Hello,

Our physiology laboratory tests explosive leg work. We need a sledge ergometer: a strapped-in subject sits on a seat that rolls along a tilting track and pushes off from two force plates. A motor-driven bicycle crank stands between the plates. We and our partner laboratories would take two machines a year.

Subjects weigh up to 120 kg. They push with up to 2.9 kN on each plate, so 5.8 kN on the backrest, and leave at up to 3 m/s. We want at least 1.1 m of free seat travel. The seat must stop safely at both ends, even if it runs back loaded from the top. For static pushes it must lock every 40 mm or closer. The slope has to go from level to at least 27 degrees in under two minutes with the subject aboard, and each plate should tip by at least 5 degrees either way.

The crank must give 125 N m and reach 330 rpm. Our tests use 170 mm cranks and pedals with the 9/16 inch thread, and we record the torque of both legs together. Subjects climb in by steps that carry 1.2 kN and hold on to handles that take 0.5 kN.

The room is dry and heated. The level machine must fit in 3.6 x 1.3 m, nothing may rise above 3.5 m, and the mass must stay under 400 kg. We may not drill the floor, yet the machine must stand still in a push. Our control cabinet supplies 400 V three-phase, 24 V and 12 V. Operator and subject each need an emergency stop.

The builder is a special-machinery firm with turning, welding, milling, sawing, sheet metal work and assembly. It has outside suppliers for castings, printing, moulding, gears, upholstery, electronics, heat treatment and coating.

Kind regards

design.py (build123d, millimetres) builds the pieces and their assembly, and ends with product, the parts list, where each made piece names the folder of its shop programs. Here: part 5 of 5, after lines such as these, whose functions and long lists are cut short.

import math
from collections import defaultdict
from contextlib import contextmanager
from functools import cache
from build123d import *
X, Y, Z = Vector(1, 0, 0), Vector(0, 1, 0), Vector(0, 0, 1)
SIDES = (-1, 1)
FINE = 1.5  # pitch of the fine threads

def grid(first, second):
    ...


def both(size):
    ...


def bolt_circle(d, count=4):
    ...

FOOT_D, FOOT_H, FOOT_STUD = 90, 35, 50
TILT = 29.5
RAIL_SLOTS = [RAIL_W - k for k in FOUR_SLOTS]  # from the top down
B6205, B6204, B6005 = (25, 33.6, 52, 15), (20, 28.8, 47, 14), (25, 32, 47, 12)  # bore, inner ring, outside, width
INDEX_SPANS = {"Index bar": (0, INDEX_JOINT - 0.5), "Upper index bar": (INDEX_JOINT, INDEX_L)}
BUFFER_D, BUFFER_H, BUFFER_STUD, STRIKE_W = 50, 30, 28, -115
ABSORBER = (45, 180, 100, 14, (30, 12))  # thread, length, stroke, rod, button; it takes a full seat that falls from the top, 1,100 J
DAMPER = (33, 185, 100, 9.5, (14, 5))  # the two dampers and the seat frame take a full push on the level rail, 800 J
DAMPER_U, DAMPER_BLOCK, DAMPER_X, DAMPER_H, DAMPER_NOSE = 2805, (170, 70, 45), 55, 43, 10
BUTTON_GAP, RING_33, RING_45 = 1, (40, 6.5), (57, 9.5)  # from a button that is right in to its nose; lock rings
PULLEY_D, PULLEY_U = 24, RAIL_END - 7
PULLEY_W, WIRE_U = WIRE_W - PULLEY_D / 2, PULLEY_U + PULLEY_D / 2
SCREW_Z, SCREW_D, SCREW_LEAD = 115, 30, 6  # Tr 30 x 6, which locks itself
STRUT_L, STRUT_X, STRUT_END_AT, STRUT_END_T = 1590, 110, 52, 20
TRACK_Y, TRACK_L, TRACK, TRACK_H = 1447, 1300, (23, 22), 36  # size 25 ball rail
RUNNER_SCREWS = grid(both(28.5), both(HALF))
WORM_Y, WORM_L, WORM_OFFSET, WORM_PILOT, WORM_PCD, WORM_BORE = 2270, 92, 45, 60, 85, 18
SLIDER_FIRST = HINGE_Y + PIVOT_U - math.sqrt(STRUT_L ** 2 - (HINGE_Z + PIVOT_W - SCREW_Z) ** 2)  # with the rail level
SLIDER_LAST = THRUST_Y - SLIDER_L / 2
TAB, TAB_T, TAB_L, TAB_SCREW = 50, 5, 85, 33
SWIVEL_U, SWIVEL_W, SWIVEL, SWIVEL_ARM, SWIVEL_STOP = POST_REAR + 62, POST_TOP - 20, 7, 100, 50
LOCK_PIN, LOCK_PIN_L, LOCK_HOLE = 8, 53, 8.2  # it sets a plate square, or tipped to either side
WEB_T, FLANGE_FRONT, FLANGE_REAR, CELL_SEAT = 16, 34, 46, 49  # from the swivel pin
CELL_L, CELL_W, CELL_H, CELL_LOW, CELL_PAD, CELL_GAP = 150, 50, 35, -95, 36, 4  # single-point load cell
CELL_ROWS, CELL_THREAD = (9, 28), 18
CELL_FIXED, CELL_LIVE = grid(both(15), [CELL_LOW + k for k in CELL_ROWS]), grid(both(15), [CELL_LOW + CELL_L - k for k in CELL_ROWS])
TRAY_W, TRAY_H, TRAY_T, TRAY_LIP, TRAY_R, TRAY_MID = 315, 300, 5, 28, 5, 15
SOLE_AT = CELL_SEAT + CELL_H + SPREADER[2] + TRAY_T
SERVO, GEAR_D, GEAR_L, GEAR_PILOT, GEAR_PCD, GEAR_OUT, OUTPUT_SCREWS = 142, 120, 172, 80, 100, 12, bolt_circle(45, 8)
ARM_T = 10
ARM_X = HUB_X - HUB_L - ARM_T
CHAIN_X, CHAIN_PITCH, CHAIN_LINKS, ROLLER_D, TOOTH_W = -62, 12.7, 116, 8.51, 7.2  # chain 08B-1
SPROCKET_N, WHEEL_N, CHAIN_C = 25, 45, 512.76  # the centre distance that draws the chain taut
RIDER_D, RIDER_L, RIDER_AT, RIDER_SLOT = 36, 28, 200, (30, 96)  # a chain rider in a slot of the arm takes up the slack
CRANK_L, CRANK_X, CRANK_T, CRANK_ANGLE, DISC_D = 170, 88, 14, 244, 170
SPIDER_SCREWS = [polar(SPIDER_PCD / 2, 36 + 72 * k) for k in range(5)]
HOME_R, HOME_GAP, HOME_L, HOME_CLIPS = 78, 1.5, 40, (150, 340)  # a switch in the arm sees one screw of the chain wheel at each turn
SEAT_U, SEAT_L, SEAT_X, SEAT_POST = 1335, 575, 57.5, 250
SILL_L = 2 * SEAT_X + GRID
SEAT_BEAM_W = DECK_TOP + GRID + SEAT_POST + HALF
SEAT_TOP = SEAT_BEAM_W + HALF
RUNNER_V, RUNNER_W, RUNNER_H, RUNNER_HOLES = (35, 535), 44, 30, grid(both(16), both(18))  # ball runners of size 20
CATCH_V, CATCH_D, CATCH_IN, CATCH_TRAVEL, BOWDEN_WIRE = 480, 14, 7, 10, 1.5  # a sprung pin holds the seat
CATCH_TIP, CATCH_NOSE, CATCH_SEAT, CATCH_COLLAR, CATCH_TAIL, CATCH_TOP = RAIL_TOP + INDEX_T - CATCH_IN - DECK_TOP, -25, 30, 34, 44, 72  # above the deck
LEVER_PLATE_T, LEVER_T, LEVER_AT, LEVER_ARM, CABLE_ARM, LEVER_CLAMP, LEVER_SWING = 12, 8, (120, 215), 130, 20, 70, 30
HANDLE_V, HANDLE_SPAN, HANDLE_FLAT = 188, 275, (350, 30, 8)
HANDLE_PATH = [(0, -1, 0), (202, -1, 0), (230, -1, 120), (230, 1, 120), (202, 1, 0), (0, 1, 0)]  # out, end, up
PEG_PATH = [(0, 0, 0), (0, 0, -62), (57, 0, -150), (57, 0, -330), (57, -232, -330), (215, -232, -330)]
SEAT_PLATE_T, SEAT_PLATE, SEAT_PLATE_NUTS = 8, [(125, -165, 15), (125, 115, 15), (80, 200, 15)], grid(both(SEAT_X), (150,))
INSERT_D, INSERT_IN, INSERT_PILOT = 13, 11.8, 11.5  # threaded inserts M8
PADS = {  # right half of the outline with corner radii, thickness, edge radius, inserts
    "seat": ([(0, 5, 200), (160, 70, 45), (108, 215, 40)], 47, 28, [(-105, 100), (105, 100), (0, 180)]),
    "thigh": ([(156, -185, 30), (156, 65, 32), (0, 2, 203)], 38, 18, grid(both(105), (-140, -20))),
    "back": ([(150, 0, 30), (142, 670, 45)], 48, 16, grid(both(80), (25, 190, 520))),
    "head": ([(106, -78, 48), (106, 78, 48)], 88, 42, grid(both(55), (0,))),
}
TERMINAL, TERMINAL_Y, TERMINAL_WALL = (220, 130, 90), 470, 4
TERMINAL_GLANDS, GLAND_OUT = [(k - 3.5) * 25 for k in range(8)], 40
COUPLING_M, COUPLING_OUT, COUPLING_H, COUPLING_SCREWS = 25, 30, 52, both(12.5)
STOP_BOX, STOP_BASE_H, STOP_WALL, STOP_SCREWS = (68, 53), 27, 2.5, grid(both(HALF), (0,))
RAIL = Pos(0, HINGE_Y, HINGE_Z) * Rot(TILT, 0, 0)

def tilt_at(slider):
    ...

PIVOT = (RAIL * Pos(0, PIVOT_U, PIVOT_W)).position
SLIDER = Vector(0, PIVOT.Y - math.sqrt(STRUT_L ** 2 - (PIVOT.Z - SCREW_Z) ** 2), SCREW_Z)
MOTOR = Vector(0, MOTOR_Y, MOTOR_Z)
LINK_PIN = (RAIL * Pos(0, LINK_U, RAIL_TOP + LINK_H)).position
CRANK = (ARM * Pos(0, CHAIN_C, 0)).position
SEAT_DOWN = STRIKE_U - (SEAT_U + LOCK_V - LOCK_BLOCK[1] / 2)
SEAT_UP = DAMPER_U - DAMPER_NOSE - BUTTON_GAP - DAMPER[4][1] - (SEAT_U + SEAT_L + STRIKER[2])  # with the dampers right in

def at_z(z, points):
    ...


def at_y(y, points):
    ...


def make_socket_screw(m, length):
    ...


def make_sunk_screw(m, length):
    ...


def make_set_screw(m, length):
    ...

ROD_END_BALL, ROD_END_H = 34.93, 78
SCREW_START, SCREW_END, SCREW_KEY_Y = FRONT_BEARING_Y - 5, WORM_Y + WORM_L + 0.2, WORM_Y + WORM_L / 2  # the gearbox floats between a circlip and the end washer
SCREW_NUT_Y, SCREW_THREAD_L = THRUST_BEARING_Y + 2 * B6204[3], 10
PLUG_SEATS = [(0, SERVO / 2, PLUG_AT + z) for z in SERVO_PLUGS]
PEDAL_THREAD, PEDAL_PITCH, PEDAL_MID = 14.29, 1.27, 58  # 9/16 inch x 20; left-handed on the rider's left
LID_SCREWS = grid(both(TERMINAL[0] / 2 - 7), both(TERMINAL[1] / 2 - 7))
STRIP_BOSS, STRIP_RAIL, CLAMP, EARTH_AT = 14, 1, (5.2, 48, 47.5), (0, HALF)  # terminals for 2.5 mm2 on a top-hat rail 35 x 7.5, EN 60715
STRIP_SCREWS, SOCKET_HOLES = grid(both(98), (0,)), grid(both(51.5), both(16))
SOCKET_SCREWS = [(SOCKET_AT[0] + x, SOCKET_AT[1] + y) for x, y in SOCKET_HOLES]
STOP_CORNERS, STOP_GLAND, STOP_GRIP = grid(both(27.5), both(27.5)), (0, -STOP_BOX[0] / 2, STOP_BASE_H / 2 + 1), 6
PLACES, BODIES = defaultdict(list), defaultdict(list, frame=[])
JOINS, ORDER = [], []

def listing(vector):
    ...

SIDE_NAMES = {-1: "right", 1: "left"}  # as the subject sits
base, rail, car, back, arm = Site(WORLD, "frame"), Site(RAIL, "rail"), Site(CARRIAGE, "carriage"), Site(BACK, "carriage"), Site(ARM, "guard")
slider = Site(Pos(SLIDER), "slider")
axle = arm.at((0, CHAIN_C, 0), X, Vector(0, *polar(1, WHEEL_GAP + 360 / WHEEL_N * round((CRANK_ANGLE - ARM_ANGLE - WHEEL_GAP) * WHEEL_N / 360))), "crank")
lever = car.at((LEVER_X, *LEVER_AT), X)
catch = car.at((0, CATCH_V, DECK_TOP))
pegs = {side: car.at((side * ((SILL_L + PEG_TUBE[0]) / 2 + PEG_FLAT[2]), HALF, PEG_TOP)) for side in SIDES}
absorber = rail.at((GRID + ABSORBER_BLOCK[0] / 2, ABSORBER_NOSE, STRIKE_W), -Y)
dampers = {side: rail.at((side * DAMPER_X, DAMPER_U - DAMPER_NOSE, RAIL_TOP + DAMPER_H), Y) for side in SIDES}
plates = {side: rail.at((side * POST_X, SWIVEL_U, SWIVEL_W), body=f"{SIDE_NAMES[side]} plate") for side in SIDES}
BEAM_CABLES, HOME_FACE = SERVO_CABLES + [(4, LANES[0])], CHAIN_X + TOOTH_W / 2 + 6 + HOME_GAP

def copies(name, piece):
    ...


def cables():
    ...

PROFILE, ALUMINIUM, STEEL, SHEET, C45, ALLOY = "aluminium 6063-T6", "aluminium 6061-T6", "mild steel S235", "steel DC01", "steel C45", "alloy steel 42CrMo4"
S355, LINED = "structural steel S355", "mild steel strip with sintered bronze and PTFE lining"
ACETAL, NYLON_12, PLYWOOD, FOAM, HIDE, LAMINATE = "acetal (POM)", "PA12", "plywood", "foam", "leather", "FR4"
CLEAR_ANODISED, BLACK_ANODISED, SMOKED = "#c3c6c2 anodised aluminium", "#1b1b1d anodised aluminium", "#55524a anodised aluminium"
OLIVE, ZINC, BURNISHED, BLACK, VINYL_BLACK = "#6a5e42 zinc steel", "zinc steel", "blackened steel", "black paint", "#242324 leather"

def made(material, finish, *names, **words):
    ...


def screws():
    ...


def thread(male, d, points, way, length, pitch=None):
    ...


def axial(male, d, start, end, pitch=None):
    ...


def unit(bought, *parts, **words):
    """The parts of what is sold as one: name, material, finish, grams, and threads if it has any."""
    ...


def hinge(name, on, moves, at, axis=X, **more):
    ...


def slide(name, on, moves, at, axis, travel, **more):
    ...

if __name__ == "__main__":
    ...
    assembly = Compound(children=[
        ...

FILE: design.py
        *copies("Screw M12x35", make_socket_screw(12, 35)),  # Screw M12x35
        *copies("Screw M12x40", make_socket_screw(12, 40)),  # Screw M12x40
        *copies("Screw M12x80", make_socket_screw(12, 80)),  # Screw M12x80
        *copies("Set screw M6x16", make_set_screw(6, 16)),  # Set screw M6x16
        *copies("Set screw M6x20", make_set_screw(6, 20)),  # Set screw M6x20
        *copies("Sunk screw M5x20", make_sunk_screw(5, 20)),  # Sunk screw M5x20
        *copies("Sunk screw M6x16", make_sunk_screw(6, 16)),  # Sunk screw M6x16
        *copies("Sunk screw M8x20", make_sunk_screw(8, 20)),  # Sunk screw M8x20
        *copies("Sunk screw M8x30", make_sunk_screw(8, 30)),  # Sunk screw M8x30
        *copies("Sunk screw M8x70", make_sunk_screw(8, 70)),  # Sunk screw M8x70
        *copies("Sunk screw M10x80", make_sunk_screw(10, 80)),  # Sunk screw M10x80
    ])

    seat_point = car.point(0, 120, SEAT_TOP + SEAT_PLATE_T + PADS["seat"][1])
    pedal_eye = thread(False, PEDAL_THREAD, [(CRANK_L, 0, CRANK_X)], Z, CRANK_T, PEDAL_PITCH)
    stop_corners = thread(False, 4, at_z(STOP_BASE_H, STOP_CORNERS), -Z, 14)
    shocks = [("absorber", absorber, ABSORBER[2], ["Absorber rod-1", "Absorber body-1"], "Stop block-2"),
              *[(f"{SIDE_NAMES[side]} damper", dampers[side], DAMPER[2], [f"Damper rod-{k}", f"Damper body-{k}"], "Striker plate-1") for k, side in enumerate(SIDES, 1)]]
    product = {
        "name": "Sledge ergometer with tilting rail",
        "yearly": 2,
        "pieces": {
            **made(PROFILE, CLEAR_ANODISED, "Spine", "Base beam", "Rail", "Cross member", "Plate post", "Strut", "Seat beam", "Seat post", "Seat sill", "Side bar",
                   "Side upright", "Guide base", "Pulley bar", "Post tab"),
            **made(STEEL, OLIVE, "Tee plate", "Hinge block", "Hinge cheek", "Gear bracket", "Motor bracket", "Slider", "Switch arm", "Cell carrier"),
            **made(STEEL, BLACK, "Pivot backstop", "Foot plate", "Handle", "Handle flat"),
            **made(S355, BLACK, "Left peg", "Right peg", "Peg flat", "Back foot", "Back upright", "Back stay", "Back bar", "Head post", "Head bar"),
            **made(STEEL, ZINC, "End washer", "Pivot plate", "Strut end", "Striker plate"),
            **made(C45, ZINC, "Trunnion", *INDEX_SPANS),
            **made(ALLOY, BURNISHED, "Crank axle", "Catch pin"),
            **made(C45, BURNISHED, "Hinge pin", "Drive shaft"),
            **made(ALUMINIUM, SMOKED, "Front block", "Thrust block", "Thrust cover", "Torque arm", "Start block", "Absorber block"),
            **made(ALUMINIUM, "#6a5e42 anodised aluminium", "Catch lever"),
            **made(ALUMINIUM, CLEAR_ANODISED, "Plate fork", "Lever plate", "Post strap"),
            **made(ALUMINIUM, BLACK_ANODISED, "Drive bed", "Drive hub", "Crank shell", "Guard link", "Link foot", "Left carriage side", "Right carriage side", "Stop block",
                   "Carriage deck", "Catch housing", "Cable abutment", "Spring cap", "Seat plate", "Plate spreader"),
            **made(ALUMINIUM, BLACK_ANODISED, "Guard arm", threads=thread(False, 8, [(CHAIN_C - HOME_R, 0, 0)], Z, ARM_T, 1)),
            **made(PROFILE, CLEAR_ANODISED, "Coupling angle", threads=thread(False, COUPLING_M, [(COUPLING_OUT, 0, 0)], Y, TAB_T, FINE)),
            **made(SHEET, BLACK, "Nose band", "Nose face", "Tail band", "Tail face"),
            **made(ACETAL, "white plastic", "Cradle", "Stop sleeve"),
            **made(NYLON_12, "black plastic", "Amplifier box", "Amplifier lid"),
            **made(LAMINATE, "green plastic", "Amplifier board"),
            **made(PLYWOOD, BLACK, "Seat board", "Thigh board", "Back board", "Head board"),
            **made(FOAM, "grey foam", "Seat foam", "Thigh foam", "Back foam", "Head foam"),
            **made(HIDE, VINYL_BLACK, "Seat cover", "Thigh cover", "Back cover", "Head cover"),
            **made(PROFILE, CLEAR_ANODISED, "Front leg", "Rear leg", threads=axial(False, 16, 0, FOOT_STUD + 5)),
            **made(ALUMINIUM, CLEAR_ANODISED, "Damper block", threads=thread(False, DAMPER[0], at_z(0, grid(both(DAMPER_X), (DAMPER_H,))), Z, DAMPER_BLOCK[2], FINE)),
            **screws(),
            "Thin nut M8": {"bought": "ISO4035 M8x1"}, "Thin nut M16": {"bought": "ISO4035 M16"}, "Thin nut M20": {"bought": "ISO4035 M20x1.5"}, "Nut M5": {"bought": "ISO4032 M5"}, "Nut M6": {"bought": "ISO4032 M6"},
            "Washer M8": {"bought": "ISO7089 M8"}, **{f"Dowel {size}": {"bought": f"ISO2338 {size}"} for size in ("10x18", "10x30", "10x45", "12x20", "16x90")},
            **{f"{ring} ring {size}": {"bought": f"BEARING {size}"} for ring in ("Inner", "Outer") for size in (6205, 6204, 6005)},
            **unit("angular contact ball bearing 7204 B 2RS, 20 x 47 x 14", ("Inner ring 7204", "bearing steel", "steel", 35), ("Outer ring 7204", "bearing steel", "steel", 75)),
            **unit("T-slot nut for profile, slot 10, M8, steel", ("Slot nut M8", "mild steel", "zinc steel", 17.7, axial(False, 8, -7.5, 1.8))),
            **unit("T-slot nut for profile, slot 10, M5, steel", ("Slot nut M5", "mild steel", "zinc steel", 19.5, axial(False, 5, -7.5, 1.8))),
            **unit("T-slot nut for profile, slot 10, M4, steel", ("Slot nut M4", "mild steel", "zinc steel", 20, axial(False, 4, -7.5, 1.8))),
            **unit("core screw M12 x 30 for profile, with head and neck for slot 10, 8.8", ("Core screw", "steel", "zinc steel", 34, axial(True, 12, -30, -6))),
            **unit("cover strip for slot 10, cut to 60", ("Slot cover", "PVC", "grey plastic", 1), flexible=True),
            **{name: piece for d, _ in BEAM_CABLES for name, piece in unit(f"nylon cable clip for {d} mm, with one M4 hole", (f"Cable clip {d}", "PA6", "black plastic", 1)).items()},
            **{name: piece for m, length, grams in ((6, 10, 4.7), (6, 20, 6.5), (8, 25, 15), (8, 40, 21))
               for name, piece in unit(f"socket cap screw M{m} x {length}, 12.9, with locking patch DIN 267-28", (f"Locking screw M{m}x{length}", "steel", "zinc steel", grams, axial(True, m, -length, 0))).items()},
            **unit("earth lug, tubular, 6 mm2, for M5", ("Earth lug", "copper", "tin", 2.2)),
            **unit("toothed contact washer NF E 25-511 L, 5.1 x 16 x 1.2", ("Toothed washer", "spring steel", "zinc steel", 1.7)),
            **unit("thick washer DIN 7349 M8, 8.4 x 21 x 4, zinc steel", ("Thick washer M8", "mild steel", "zinc steel", 9)),
            **unit("die-cast corner bracket 88 x 88 for 45 profile", ("Gusset", "aluminium A380", "#aeb0ad aluminium", 410)),
            **unit("die-cast corner bracket 43 x 43 for 45 profile", ("Small gusset", "aluminium A380", "dark grey paint", 68)),
            **unit("die-cast corner bracket 34 x 34 for slot 10", ("Seat gusset", "aluminium A380", "#aeb0ad aluminium", 36)),
            **unit("levelling foot M16 x 50, base 90, rubber pad, 800 kg", ("Foot stud", "zinc steel", "zinc steel", 150, axial(True, 16, 0, FOOT_STUD)), ("Foot pad", "PA6", "black plastic", 50),
                   ("Foot sole", "rubber NBR", "black rubber", 22)),
            **unit("thick washer DIN 7349 M12, 13 x 30 x 6, zinc steel", ("Thick washer M12", "mild steel", "zinc steel", 27)),
            **unit("parallel key DIN6885 A 8 x 7 x 32, steel C45", ("Key 8", C45, "bright steel", 13.3)),
            **unit("parallel key DIN6885 A 6 x 6 x 32, steel C45", ("Key 6", C45, "bright steel", 8.7)),
            **unit("shaft circlip DIN 471 18 x 1.2, groove 17 x 1.3", ("Circlip 18", "spring steel", "blackened spring steel", 1.1), flexible=True),
            **unit("shaft circlip DIN 471 20 x 1.2, groove 19 x 1.3", ("Circlip 20", "spring steel", "blackened spring steel", 1.3), flexible=True),
            **unit("shaft circlip DIN 471 25 x 1.2, groove 23.9 x 1.3", ("Circlip 25", "spring steel", "blackened spring steel", 1.8), flexible=True),
            **unit("shaft circlip DIN 471 60 x 2, groove 57 x 2.15", ("Circlip 60", "spring steel", "blackened spring steel", 13.3), flexible=True),
            **unit("wrapped composite bush 60 x 65, cut to 10", ("Bush", LINED, "tin-plated steel", 36)),
            **unit("wrapped composite bush 60 x 65 x 20", ("Link bush", LINED, "tin-plated steel", 72)),
            **unit("wrapped composite bush 16 x 18 x 20", ("Pin bush", LINED, "tin-plated steel", 8)),
            **unit("wrapped composite bush 14 x 16 x 15", ("Catch bush", LINED, "tin-plated steel", 5.3)),
            **unit("rubber bush 16 x 32 x 20 for a torque arm, 70 Shore A", ("Torque bush", "rubber NR", "black rubber", 14)),
            **unit("bearing lock nut KM4, M20 x 1, self-locking", ("Shaft nut", "steel", "blackened steel", 20, axial(False, B6204[0], 0, 6, 1))),
            **unit("lock ring M33 x 1.5 for shock absorber, 40 x 6.5", ("Lock ring M33", "mild steel", "blackened steel", 21, axial(False, DAMPER[0], 0, RING_33[1], FINE))),
            **unit("lock ring M45 x 1.5 for shock absorber, 57 x 9.5", ("Lock ring M45", "mild steel", "blackened steel", 70, axial(False, ABSORBER[0], 0, RING_45[1], FINE))),
            **unit("screw-in nut for plywood, M8 inside, 13 outside, with flange", ("Wood insert", "zinc alloy", "zinc", 3, axial(False, 8, -INSERT_IN, -3.8), axial(True, INSERT_D, -INSERT_IN, 0, -4))),
            **unit("rod end M20 x 1.5, male, right-hand, bore 20, 42.5 kN", ("Rod end", "zinc steel", OLIVE, 246, axial(True, 20, -ROD_END_H, -31, FINE)), ("Rod end ball", "bearing steel", "chrome", 94)),
            **unit("profile rail and carriage 25, flanged, 1300 long, 26.5 kN", ("Ball rail", "bearing steel", "ground steel", 4170),
                   ("Ball runner", "bearing steel", "ground steel", 590, thread(False, 8, at_z(TRACK_H, RUNNER_SCREWS), -Z, 14))),
            **unit("rolled lead screw Tr 30 x 6, ends machined, with bronze flange nut and steel safety nut in one, 12 kN",
                   ("Lead screw", C45, "#3c3a36 steel", 8300, axial(True, B6204[0], SCREW_NUT_Y - SCREW_START, SCREW_NUT_Y - SCREW_START + SCREW_THREAD_L, 1),
                    axial(False, 8, SCREW_END - SCREW_START - 22, SCREW_END - SCREW_START)), ("Screw nut", "phosphor bronze", "bronze", 670)),
            **unit("worm gear motor 400 V 0.55 kW 2800 rpm with thermal protector and 24 V spring brake, worm gearbox 20:1, 29 N m, hollow shaft 18",
                   ("Worm gearbox", "aluminium A380", "#5a5c5e paint", 2700, thread(False, 8, at_y(0, bolt_circle(WORM_PCD)), Y, 14)), ("Worm wheel shaft", "steel", "steel", 800),
                   ("Tilt motor", "aluminium", "#24508f paint", 7200), ("Tilt motor box", "aluminium", "#c8ccd0 paint", 300)),
            **unit("inductive proximity switch 40 x 26 x 12, 4 mm, 24 V 200 mA, PNP, normally closed, with cable", ("Limit switch", "PBT", "black plastic", 30)),
            **unit("inductive proximity switch M8 x 1 x 40, 2 mm, 24 V 200 mA, PNP, with cable", ("Home switch", "stainless steel", "steel", 12, axial(True, 8, 0, HOME_L, 1))),
            **unit("inclinometer 0 to 45 degrees, to 0.1 degree, 24 V, 4 to 20 mA, with cable", ("Inclinometer", "aluminium", "aluminium", 110)),
            **unit("servo gearmotor 400 V, 15 N m, 25 N m peak, 3000 rpm, resolver, 24 V brake, planetary gearbox 5:1 with output flange",
                   ("Gear flange", "steel", "bright steel", 1500, thread(False, 8, at_z(0, bolt_circle(GEAR_PCD)), Z, 16)), ("Gear ring", "steel", "#4a4036 steel", 4200),
                   ("Gear adapter", "aluminium", "aluminium", 1900), ("Servo motor", "aluminium", "black paint", 16500, thread(False, 20, PLUG_SEATS, -Y, 8, FINE)),
                   ("Gear output", "steel", "steel", 650, thread(False, 6, at_z(-GEAR_OUT, OUTPUT_SCREWS), Z, 13))),
            **unit("keyed right-angle receptacle M23 with its mating plug, 630 V 20 A, foot M20 x 1.5", ("Angled socket", "zinc", "nickel", 90, axial(True, 20, -7, 0, FINE))),
            **unit("adjustable friction torque limiter, set to 85 N m, with sprocket 08B-1, 25 teeth, bore 25, keyway 8", ("Torque limiter", C45, "steel", 1400)),
            **unit("plate sprocket 08B-1, 45 teeth, bored and tapped to order", ("Chain wheel", C45, "steel", 1100, thread(False, 8, at_z(-TOOTH_W / 2, SPIDER_SCREWS), Z, TOOTH_W),
                                                                                 thread(False, 6, [(HOME_R, 0, -TOOTH_W / 2)], Z, TOOTH_W))),
            **unit("roller chain 08B-1, simplex, 116 pitches", ("Chain", "steel", "grey steel", 1030)),
            **unit("round chain rider 36 x 28, polyethylene on a steel core, tapped M8", ("Chain rider", "HDPE", "black plastic", 60, axial(False, 8, 0, RIDER_L))),
            **unit("right ergometer crank 170, taper square, with torque-measuring spider and radio link, bolt circle 130", ("Right crank", "aluminium", "aluminium", 560, pedal_eye)),
            **unit("left ergometer crank 170, taper square, left-hand pedal thread", ("Left crank", "aluminium", "aluminium", 200, pedal_eye)),
            **unit("pair of ergometer pedals with straps, 9/16 inch, the left one with a left-hand thread", ("Pedal", "aluminium", "aluminium", 130), ("Pedal strap", "fabric", "#b4b6b5 fabric", 15),
                   *[(f"{name} pedal spindle", "steel", "chrome", 90, axial(True, PEDAL_THREAD, -12, 0, PEDAL_PITCH)) for name in ("Left", "Right")]),
            **unit("single-point load cell 500 kg, for platforms to 400 x 400, 2 mV/V, 350 ohm, with cable",
                   ("Load cell", "aluminium", "aluminium", 520, thread(False, 8, at_y(CELL_SEAT, CELL_FIXED), Y, CELL_THREAD), thread(False, 8, at_y(CELL_SEAT + CELL_H, CELL_LIVE), -Y, CELL_THREAD))),
            **unit("profile rail and two carriages 20, standard, 2020 long, 17.8 kN", ("Guide rail", "bearing steel", "ground steel", 4460),
                   ("Guide runner", "bearing steel", "ground steel", 300, thread(False, 5, at_z(RUNNER_H, RUNNER_HOLES), -Z, 6))),
            **unit("adjustable hydraulic shock absorber M33 x 1.5, with return spring, stroke 100, 500 J", ("Damper body", "steel", "blackened steel", 700, axial(True, DAMPER[0], 0, DAMPER[1], FINE)),
                   ("Damper dial", "aluminium", "aluminium", 20), ("Damper rod", "steel", "chrome", 90)),
            **unit("hydraulic safety shock absorber M45 x 1.5, with return spring, stroke 100, 1800 J",
                   ("Absorber body", "steel", "blackened steel", 1500, axial(True, ABSORBER[0], 0, ABSORBER[1], FINE)), ("Absorber rod", "steel", "chrome", 220)),
            **unit("rubber bump stop 50 x 30 M10, stud 28 mm", ("Buffer plate", "zinc steel", "zinc steel", 55, axial(True, 10, -BUFFER_STUD, 0)), ("Buffer rubber", "rubber", "black rubber", 60)),
            **unit("draw-wire sensor with tachometer, 2 m, 12 V, with cable", ("Wire sensor", "aluminium", "#56705c paint", 380)),
            **unit("wire pulley 24 with ball bearing", ("Wire pulley", "aluminium", BLACK_ANODISED, 6), ("Pulley ring", "bearing steel", "steel", 2)),
            **unit("eye screw M5 x 10", ("Wire eye", "stainless steel", "steel", 5, axial(True, 5, -10, 0))),
            **unit("compression spring, wire 1.6, outside 18, free length 62, 7 active coils, 2.16 N/mm", ("Catch spring", "spring steel", "spring steel", 7.3)),
            **unit("swaged cable end with stud M5, for wire 1.5", ("Cable end", "stainless steel", "steel", 3, axial(True, 5, -8, 0))),
            **unit("wire clamp bolt M5", ("Wire clamp", "steel", "zinc steel", 6, axial(True, 5, -7.5, 0))),
            **unit("shoulder screw 8 x 10, M6, ISO 7379, with locking patch", ("Shoulder screw", "steel", "zinc steel", 11, axial(True, 6, -11, 0))),
            **unit("ball knob 25, M6", ("Ball knob", "bakelite", "black plastic", 10, axial(False, 6, 0, 12))),
            **unit("star knob 32, M8x20 stud", ("Lever knob", "PA6", "#c0281e plastic", 10), ("Lever knob stud", "steel", "zinc steel", 16, axial(True, 8, -20, 0))),
            **unit("ball lock pin 8 x 45, round handle, stainless, 28 kN double shear", ("Plate knob", "PA6", "#c0281e plastic", 7), ("Plate pin", "stainless steel 304", "stainless steel", 26)),
            **unit("tube end plug for tube dia. 30 x 4", ("Tube plug", "polyethylene", "black plastic", 3), flexible=True),
            **unit("tube end plug for tube 25 x 40 x 2", ("Box plug", "polyethylene", "black plastic", 5)),
            **unit("tube end plug for tube 15 x 15 x 1.5", ("Small box plug", "polyethylene", "black plastic", 1)),
            **unit("four-point harness with padded lap belt and sewn-on anchor plates", ("Harness", "fabric", "#3f86cf fabric", 260), ("Belt pad", "foam", "#e3c619 fabric", 70), ("Buckle", "steel", "black plastic", 130),
                   ("Buckle tongue", "steel", "chrome", 50), ("Strap adjuster", "steel", "chrome", 35), ("Harness anchor", "steel", "zinc steel", 45)),
            **unit("die-cast enclosure 220 x 130, base, drilled to order",
                   ("Terminal box", "aluminium A380", "grey paint", 930, thread(False, 4, at_z(TERMINAL[2] - TERMINAL_WALL, LID_SCREWS), -Z, 15), thread(False, 4, at_z(STRIP_BOSS, STRIP_SCREWS), -Z, 9),
                    thread(False, 16, [(x, -TERMINAL[1] / 2, GLAND_OUT) for x in TERMINAL_GLANDS], Y, TERMINAL_WALL, FINE))),
            **unit("die-cast enclosure 220 x 130, lid, drilled to order", ("Terminal lid", "aluminium A380", "grey paint", 280, thread(False, 4, at_z(0, SOCKET_SCREWS), Z, TERMINAL_WALL))),
            **unit("terminal strip, 35 terminals, 2.5 mm2, 24 A, with earth terminals, on its rail", ("Terminal strip", "PA6", "grey plastic", 340)),
            **unit("keyed socket, 40 poles and earth, 24 V 10 A, in a screened panel housing 16 B", ("Cabinet socket", "aluminium", "dark grey paint", 220)),
            **unit("keyed, screened power inlet coupling M23, 8 poles, 630 V 20 A, central fixing M25 x 1.5", ("Power coupling", "zinc", "nickel", 110, axial(True, COUPLING_M, -7, 0, FINE))),
            **unit("keyed, screened signal socket M23, 12 poles, central fixing M25 x 1.5", ("Signal coupling", "zinc", "nickel", 100, axial(True, COUPLING_M, -7, 0, FINE))),
            **unit("enclosure 68 x 68 for one button, base", ("Stop base", "ABS", "grey plastic", 50, stop_corners, thread(False, 16, [STOP_GLAND], Y, STOP_WALL, FINE))),
            **unit("emergency stop button in its lid 68 x 68, 40 mm head, twist release, 2 NC, 24 V 6 A", ("Stop lid", "ABS", "yellow plastic", 40), ("Stop collar", "PA6", "black plastic", 14),
                   ("Stop head", "PA6", "red plastic", 20), ("Stop contacts", "PA6", "black plastic", 35)),
            **unit("enclosure 68 x 68 for one button, base without entries", ("Radio stop base", "ABS", "grey plastic", 50, stop_corners)),
            **unit("cordless safety-rated radio stop in its lid 68 x 68, 40 mm head, twist release, self-contained", ("Radio stop lid", "ABS", "yellow plastic", 110),
                   ("Radio stop collar", "PA6", "black plastic", 14), ("Radio stop head", "PA6", "red plastic", 20)),
            **unit("brass cable gland M16 x 1.5 with screen contact, for cable 4 to 9", ("Gland M16", "brass", "nickel", 26, axial(True, 16, -8, 0, FINE))),
            **unit("cable gland M12 x 1.5 for cable 3 to 6", ("Gland M12", "PA6", "black plastic", 4, axial(True, 12, -8, 0, FINE))),
            **unit("gland lock nut M12 x 1.5, 15 across flats, 3 high", ("Gland nut", "brass", "nickel", 2, axial(False, 12, 0, 3, FINE))),
        },
        "bodies": BODIES,
        "joins": JOINS,

        "joints": [
            slide("slider", "frame", "slider", SLIDER, Y, [SLIDER_FIRST - SLIDER.Y, SLIDER_LAST - SLIDER.Y]),
            hinge("tilt", "frame", "rail", RAIL.position, range=[tilt_at(SLIDER_FIRST) - TILT, tilt_at(SLIDER_LAST) - TILT]),
            hinge("tilt screw", "frame", "tilt screw", SLIDER, Y),
            *[hinge(f"{name} strut", "slider", f"{name} strut", SLIDER + X * side * STRUT_X, type="ball", range={"tilt": [-5, 5], "lean": [-5, 5], "turn": [-60, 12]}) for side, name in SIDE_NAMES.items()],
            slide("carriage", "rail", "carriage", car.point(0, SEAT_L / 2, RAIL_SLOTS[0]), car.way(Y), [SEAT_DOWN, SEAT_UP], after={"lever": LEVER_SWING, "catch": CATCH_TRAVEL}, holds_by=["Catch pin-1", "Index bar-1"]),
            *[slide(name, "rail", name, site.point(0, 0, 0), site.way(Z), [0, stroke]) for name, site, stroke, *_ in shocks],
            hinge("lever", "carriage", "lever", lever.point(0, 0, 0), -X, range=[0, LEVER_SWING], holds_by=["Lever knob-1", "Catch lever-1"]),
            slide("catch", "carriage", "catch", catch.point(0, 0, 0), catch.way(Z), [0, CATCH_TRAVEL]),
            *[hinge(plate.body, "rail", plate.body, plate.point(0, 0, 0), range=[-SWIVEL, SWIVEL], after={f"{plate.body} pin": LOCK_PIN_L}, holds_by=[f"Plate pin-{k}", f"Cell carrier-{k}"])
              for k, plate in enumerate(plates.values(), 1)],
            *[slide(f"{plate.body} pin", "rail", f"{plate.body} pin", plate.point(0, 0, -SWIVEL_ARM), side * X, [0, LOCK_PIN_L], comes_out=True) for side, plate in plates.items()],
            hinge("pulley", "rail", "pulley", rail.point(0, PULLEY_U, PULLEY_W)),
            hinge("drive shaft", "frame", "drive shaft", MOTOR),
            hinge("guard", "frame", "guard", MOTOR + X * (ARM_X + ARM_T / 2)),
            hinge("link", "guard", "link", CRANK),
            hinge("crank", "guard", "crank", CRANK),
            *[hinge(f"{name} pedal", "crank", f"{name} pedal", axle.point(-side * CRANK_L, 0, side * 150)) for side, name in SIDE_NAMES.items()],
        ],
        "loops": [
            *[{"between": [f"{name} strut", "rail"], "at": listing(PIVOT + X * side * STRUT_X), "axis": listing(X), "type": "ball"} for side, name in SIDE_NAMES.items()],
            {"between": ["link", "rail"], "at": listing(LINK_PIN), "axis": listing(X)},
        ],
        "couples": [
            {"follows": "tilt screw", "drive": "slider", "ratio": -360 / SCREW_LEAD, "between": ["Lead screw-1", "Screw nut-1"], "unit": True},
            {"follows": "drive shaft", "drive": "crank", "between": ["Torque limiter-1", "Chain wheel-1"], "belt": "Chain-1"},
            {"follows": "catch", "drive": "lever", "ratio": CATCH_TRAVEL / LEVER_SWING, "cable": True},
        ],
        "followers": [{"joint": name, "between": [pair[0], striker], "toward": -1} for name, _, _, pair, striker in shocks],
        "stops": [
            {"joint": "slider", "at": SLIDER_FIRST - SLIDER.Y, "between": ["Rail-1", "Cradle-1"]},
            {"joint": "slider", "at": SLIDER_LAST - SLIDER.Y, "between": ["Slider-1", "Thrust block-1"]},
            {"joint": "carriage", "at": SEAT_DOWN, "between": ["Stop block-1", "Buffer rubber-1"]},
            {"joint": "carriage", "at": SEAT_UP, "between": ["Striker plate-1", "Damper rod-1"]},
            *[{"joint": name, "at": at, "between": pair} for name, _, stroke, pair, _ in shocks for at in (0, stroke)],
            *[{"joint": "lever", "at": at, "between": ["Catch lever-1", "Lever knob stud-1"]} for at in (0, LEVER_SWING)],
            *[{"joint": plate.body, "at": at, "between": [f"Cell carrier-{k}", f"Dowel 10x45-{2 * k}"]} for k, plate in enumerate(plates.values(), 1) for at in both(SWIVEL)],
            *[{"joint": f"{plate.body} pin", "at": 0, "between": [f"Plate pin-{k}", f"Plate fork-{k}"]} for k, plate in enumerate(plates.values(), 1)],
            {"joint": "catch", "at": 0, "between": ["Catch pin-1", "Catch housing-1"]},
        ],
        "springs": [{"copy": "Catch spring-1", "from": ["carriage", catch.point(0, 0, CATCH_TOP)], "to": ["catch", catch.point(0, 0, CATCH_COLLAR)]}],
        "drives": [  # the subject's legs drive the carriage
            {"joint": "slider", "by": ["Tilt motor-1", "Worm wheel shaft-1"], "rated": 11000, "peak": 16000, "speed": 14, "brake": True},
            {"joint": "crank", "by": ["Servo motor-1", "Gear output-1"], "rated": 125, "peak": 150, "speed": 1980, "brake": True},  # at its peak the limiter slips
        ],
        "tools": [{"on": "Seat cover-1", "at": seat_point, "payload_kg": 120}],
        "carries": [{"on": ["Seat cover-1"], "newtons": 1200}],
        # Supplies, all from the cabinet, which has the isolator, the residual-current device and a breaker for each:
        #   400 V three-phase, 16 A peak, from the servo drive, by a power coupling of its own: servo motor, by the screened 10 mm cable (4 x 1.5 mm2, and 2 x 0.75 for its 24 V brake)
        #   400 V three-phase, 1.5 A, 7 A starting, from the reversing contactors, by the rear power coupling: tilt motor, by the 8 mm cable (4 x 0.75 mm2, and 4 x 0.34 for brake and protector)
        #   24 V, 1 A, by the terminal box: the limit switches, each in the coil of its contactor, the crank's home switch and the inclinometer (4 mm cables); the stop button (5 mm cable)
        #   12 V, 0.2 A, by the terminal box: both amplifier boards (5 mm screened cables, two pairs), which feed the cells with 5 V (4 mm cables); the draw-wire sensor (5 mm cable)
        #   The resolver's screened 7 mm cable goes to the servo drive by the signal coupling. Screens end all round in the glands and couplings.
        #   The stop button's two contacts, and those of the radio stop's receiver in the cabinet, drop the contactors and the servo drive's safe torque off; so does a lost radio link.
        #   Earth: each motor by its cable's fourth core; box and spine by a lug of their own; the rail by a strap across the hinge. The tilt runs only while its button is held.
        "cables": cables(),
        "order": ORDER,
        "show": [
            {"move": {"slider": -700}, "seconds": 1.5},
            {"move": {"lever": LEVER_SWING}, "seconds": 0.4},
            {"move": {"carriage": SEAT_DOWN}, "seconds": 0.7},
            {"move": {"carriage": SEAT_UP}, "seconds": 0.9},
            {"move": {"carriage": 0}, "seconds": 0.8},
            {"move": {"lever": 0}, "seconds": 0.3},
            {"move": {"crank": 720, "slider": 0}, "seconds": 1.8},
        ],
        "spec": {
            "grams": 303000,
            "volts": 400,
            "ip": 20,
            "loads": [
                *[{"on": f"Foot plate-{k}", "newtons": 2900, "way": plate.way(-Y), "at": plate.point(0, SOLE_AT, TRAY_MID - low)} for k, (plate, low) in enumerate(zip(plates.values(), (0, 100)), 1)],
                {"on": "Back cover-1", "newtons": 5800, "way": car.way(Y), "at": back.point(0, 150, PADS["back"][1])},
                {"on": "Left peg-1", "newtons": 1200, "way": car.way(-Z), "at": pegs[1].point(*(Vector(PEG_PATH[-2]) + Vector(PEG_PATH[-1])) / 2)},
                {"on": "Handle-2", "newtons": 500, "way": car.way(Z), "at": car.point(SILL_L / 2 + HANDLE_FLAT[2] + HANDLE_PATH[2][0], HANDLE_V, SEAT_BEAM_W + HANDLE_PATH[2][2])},
            ],
        },
    }
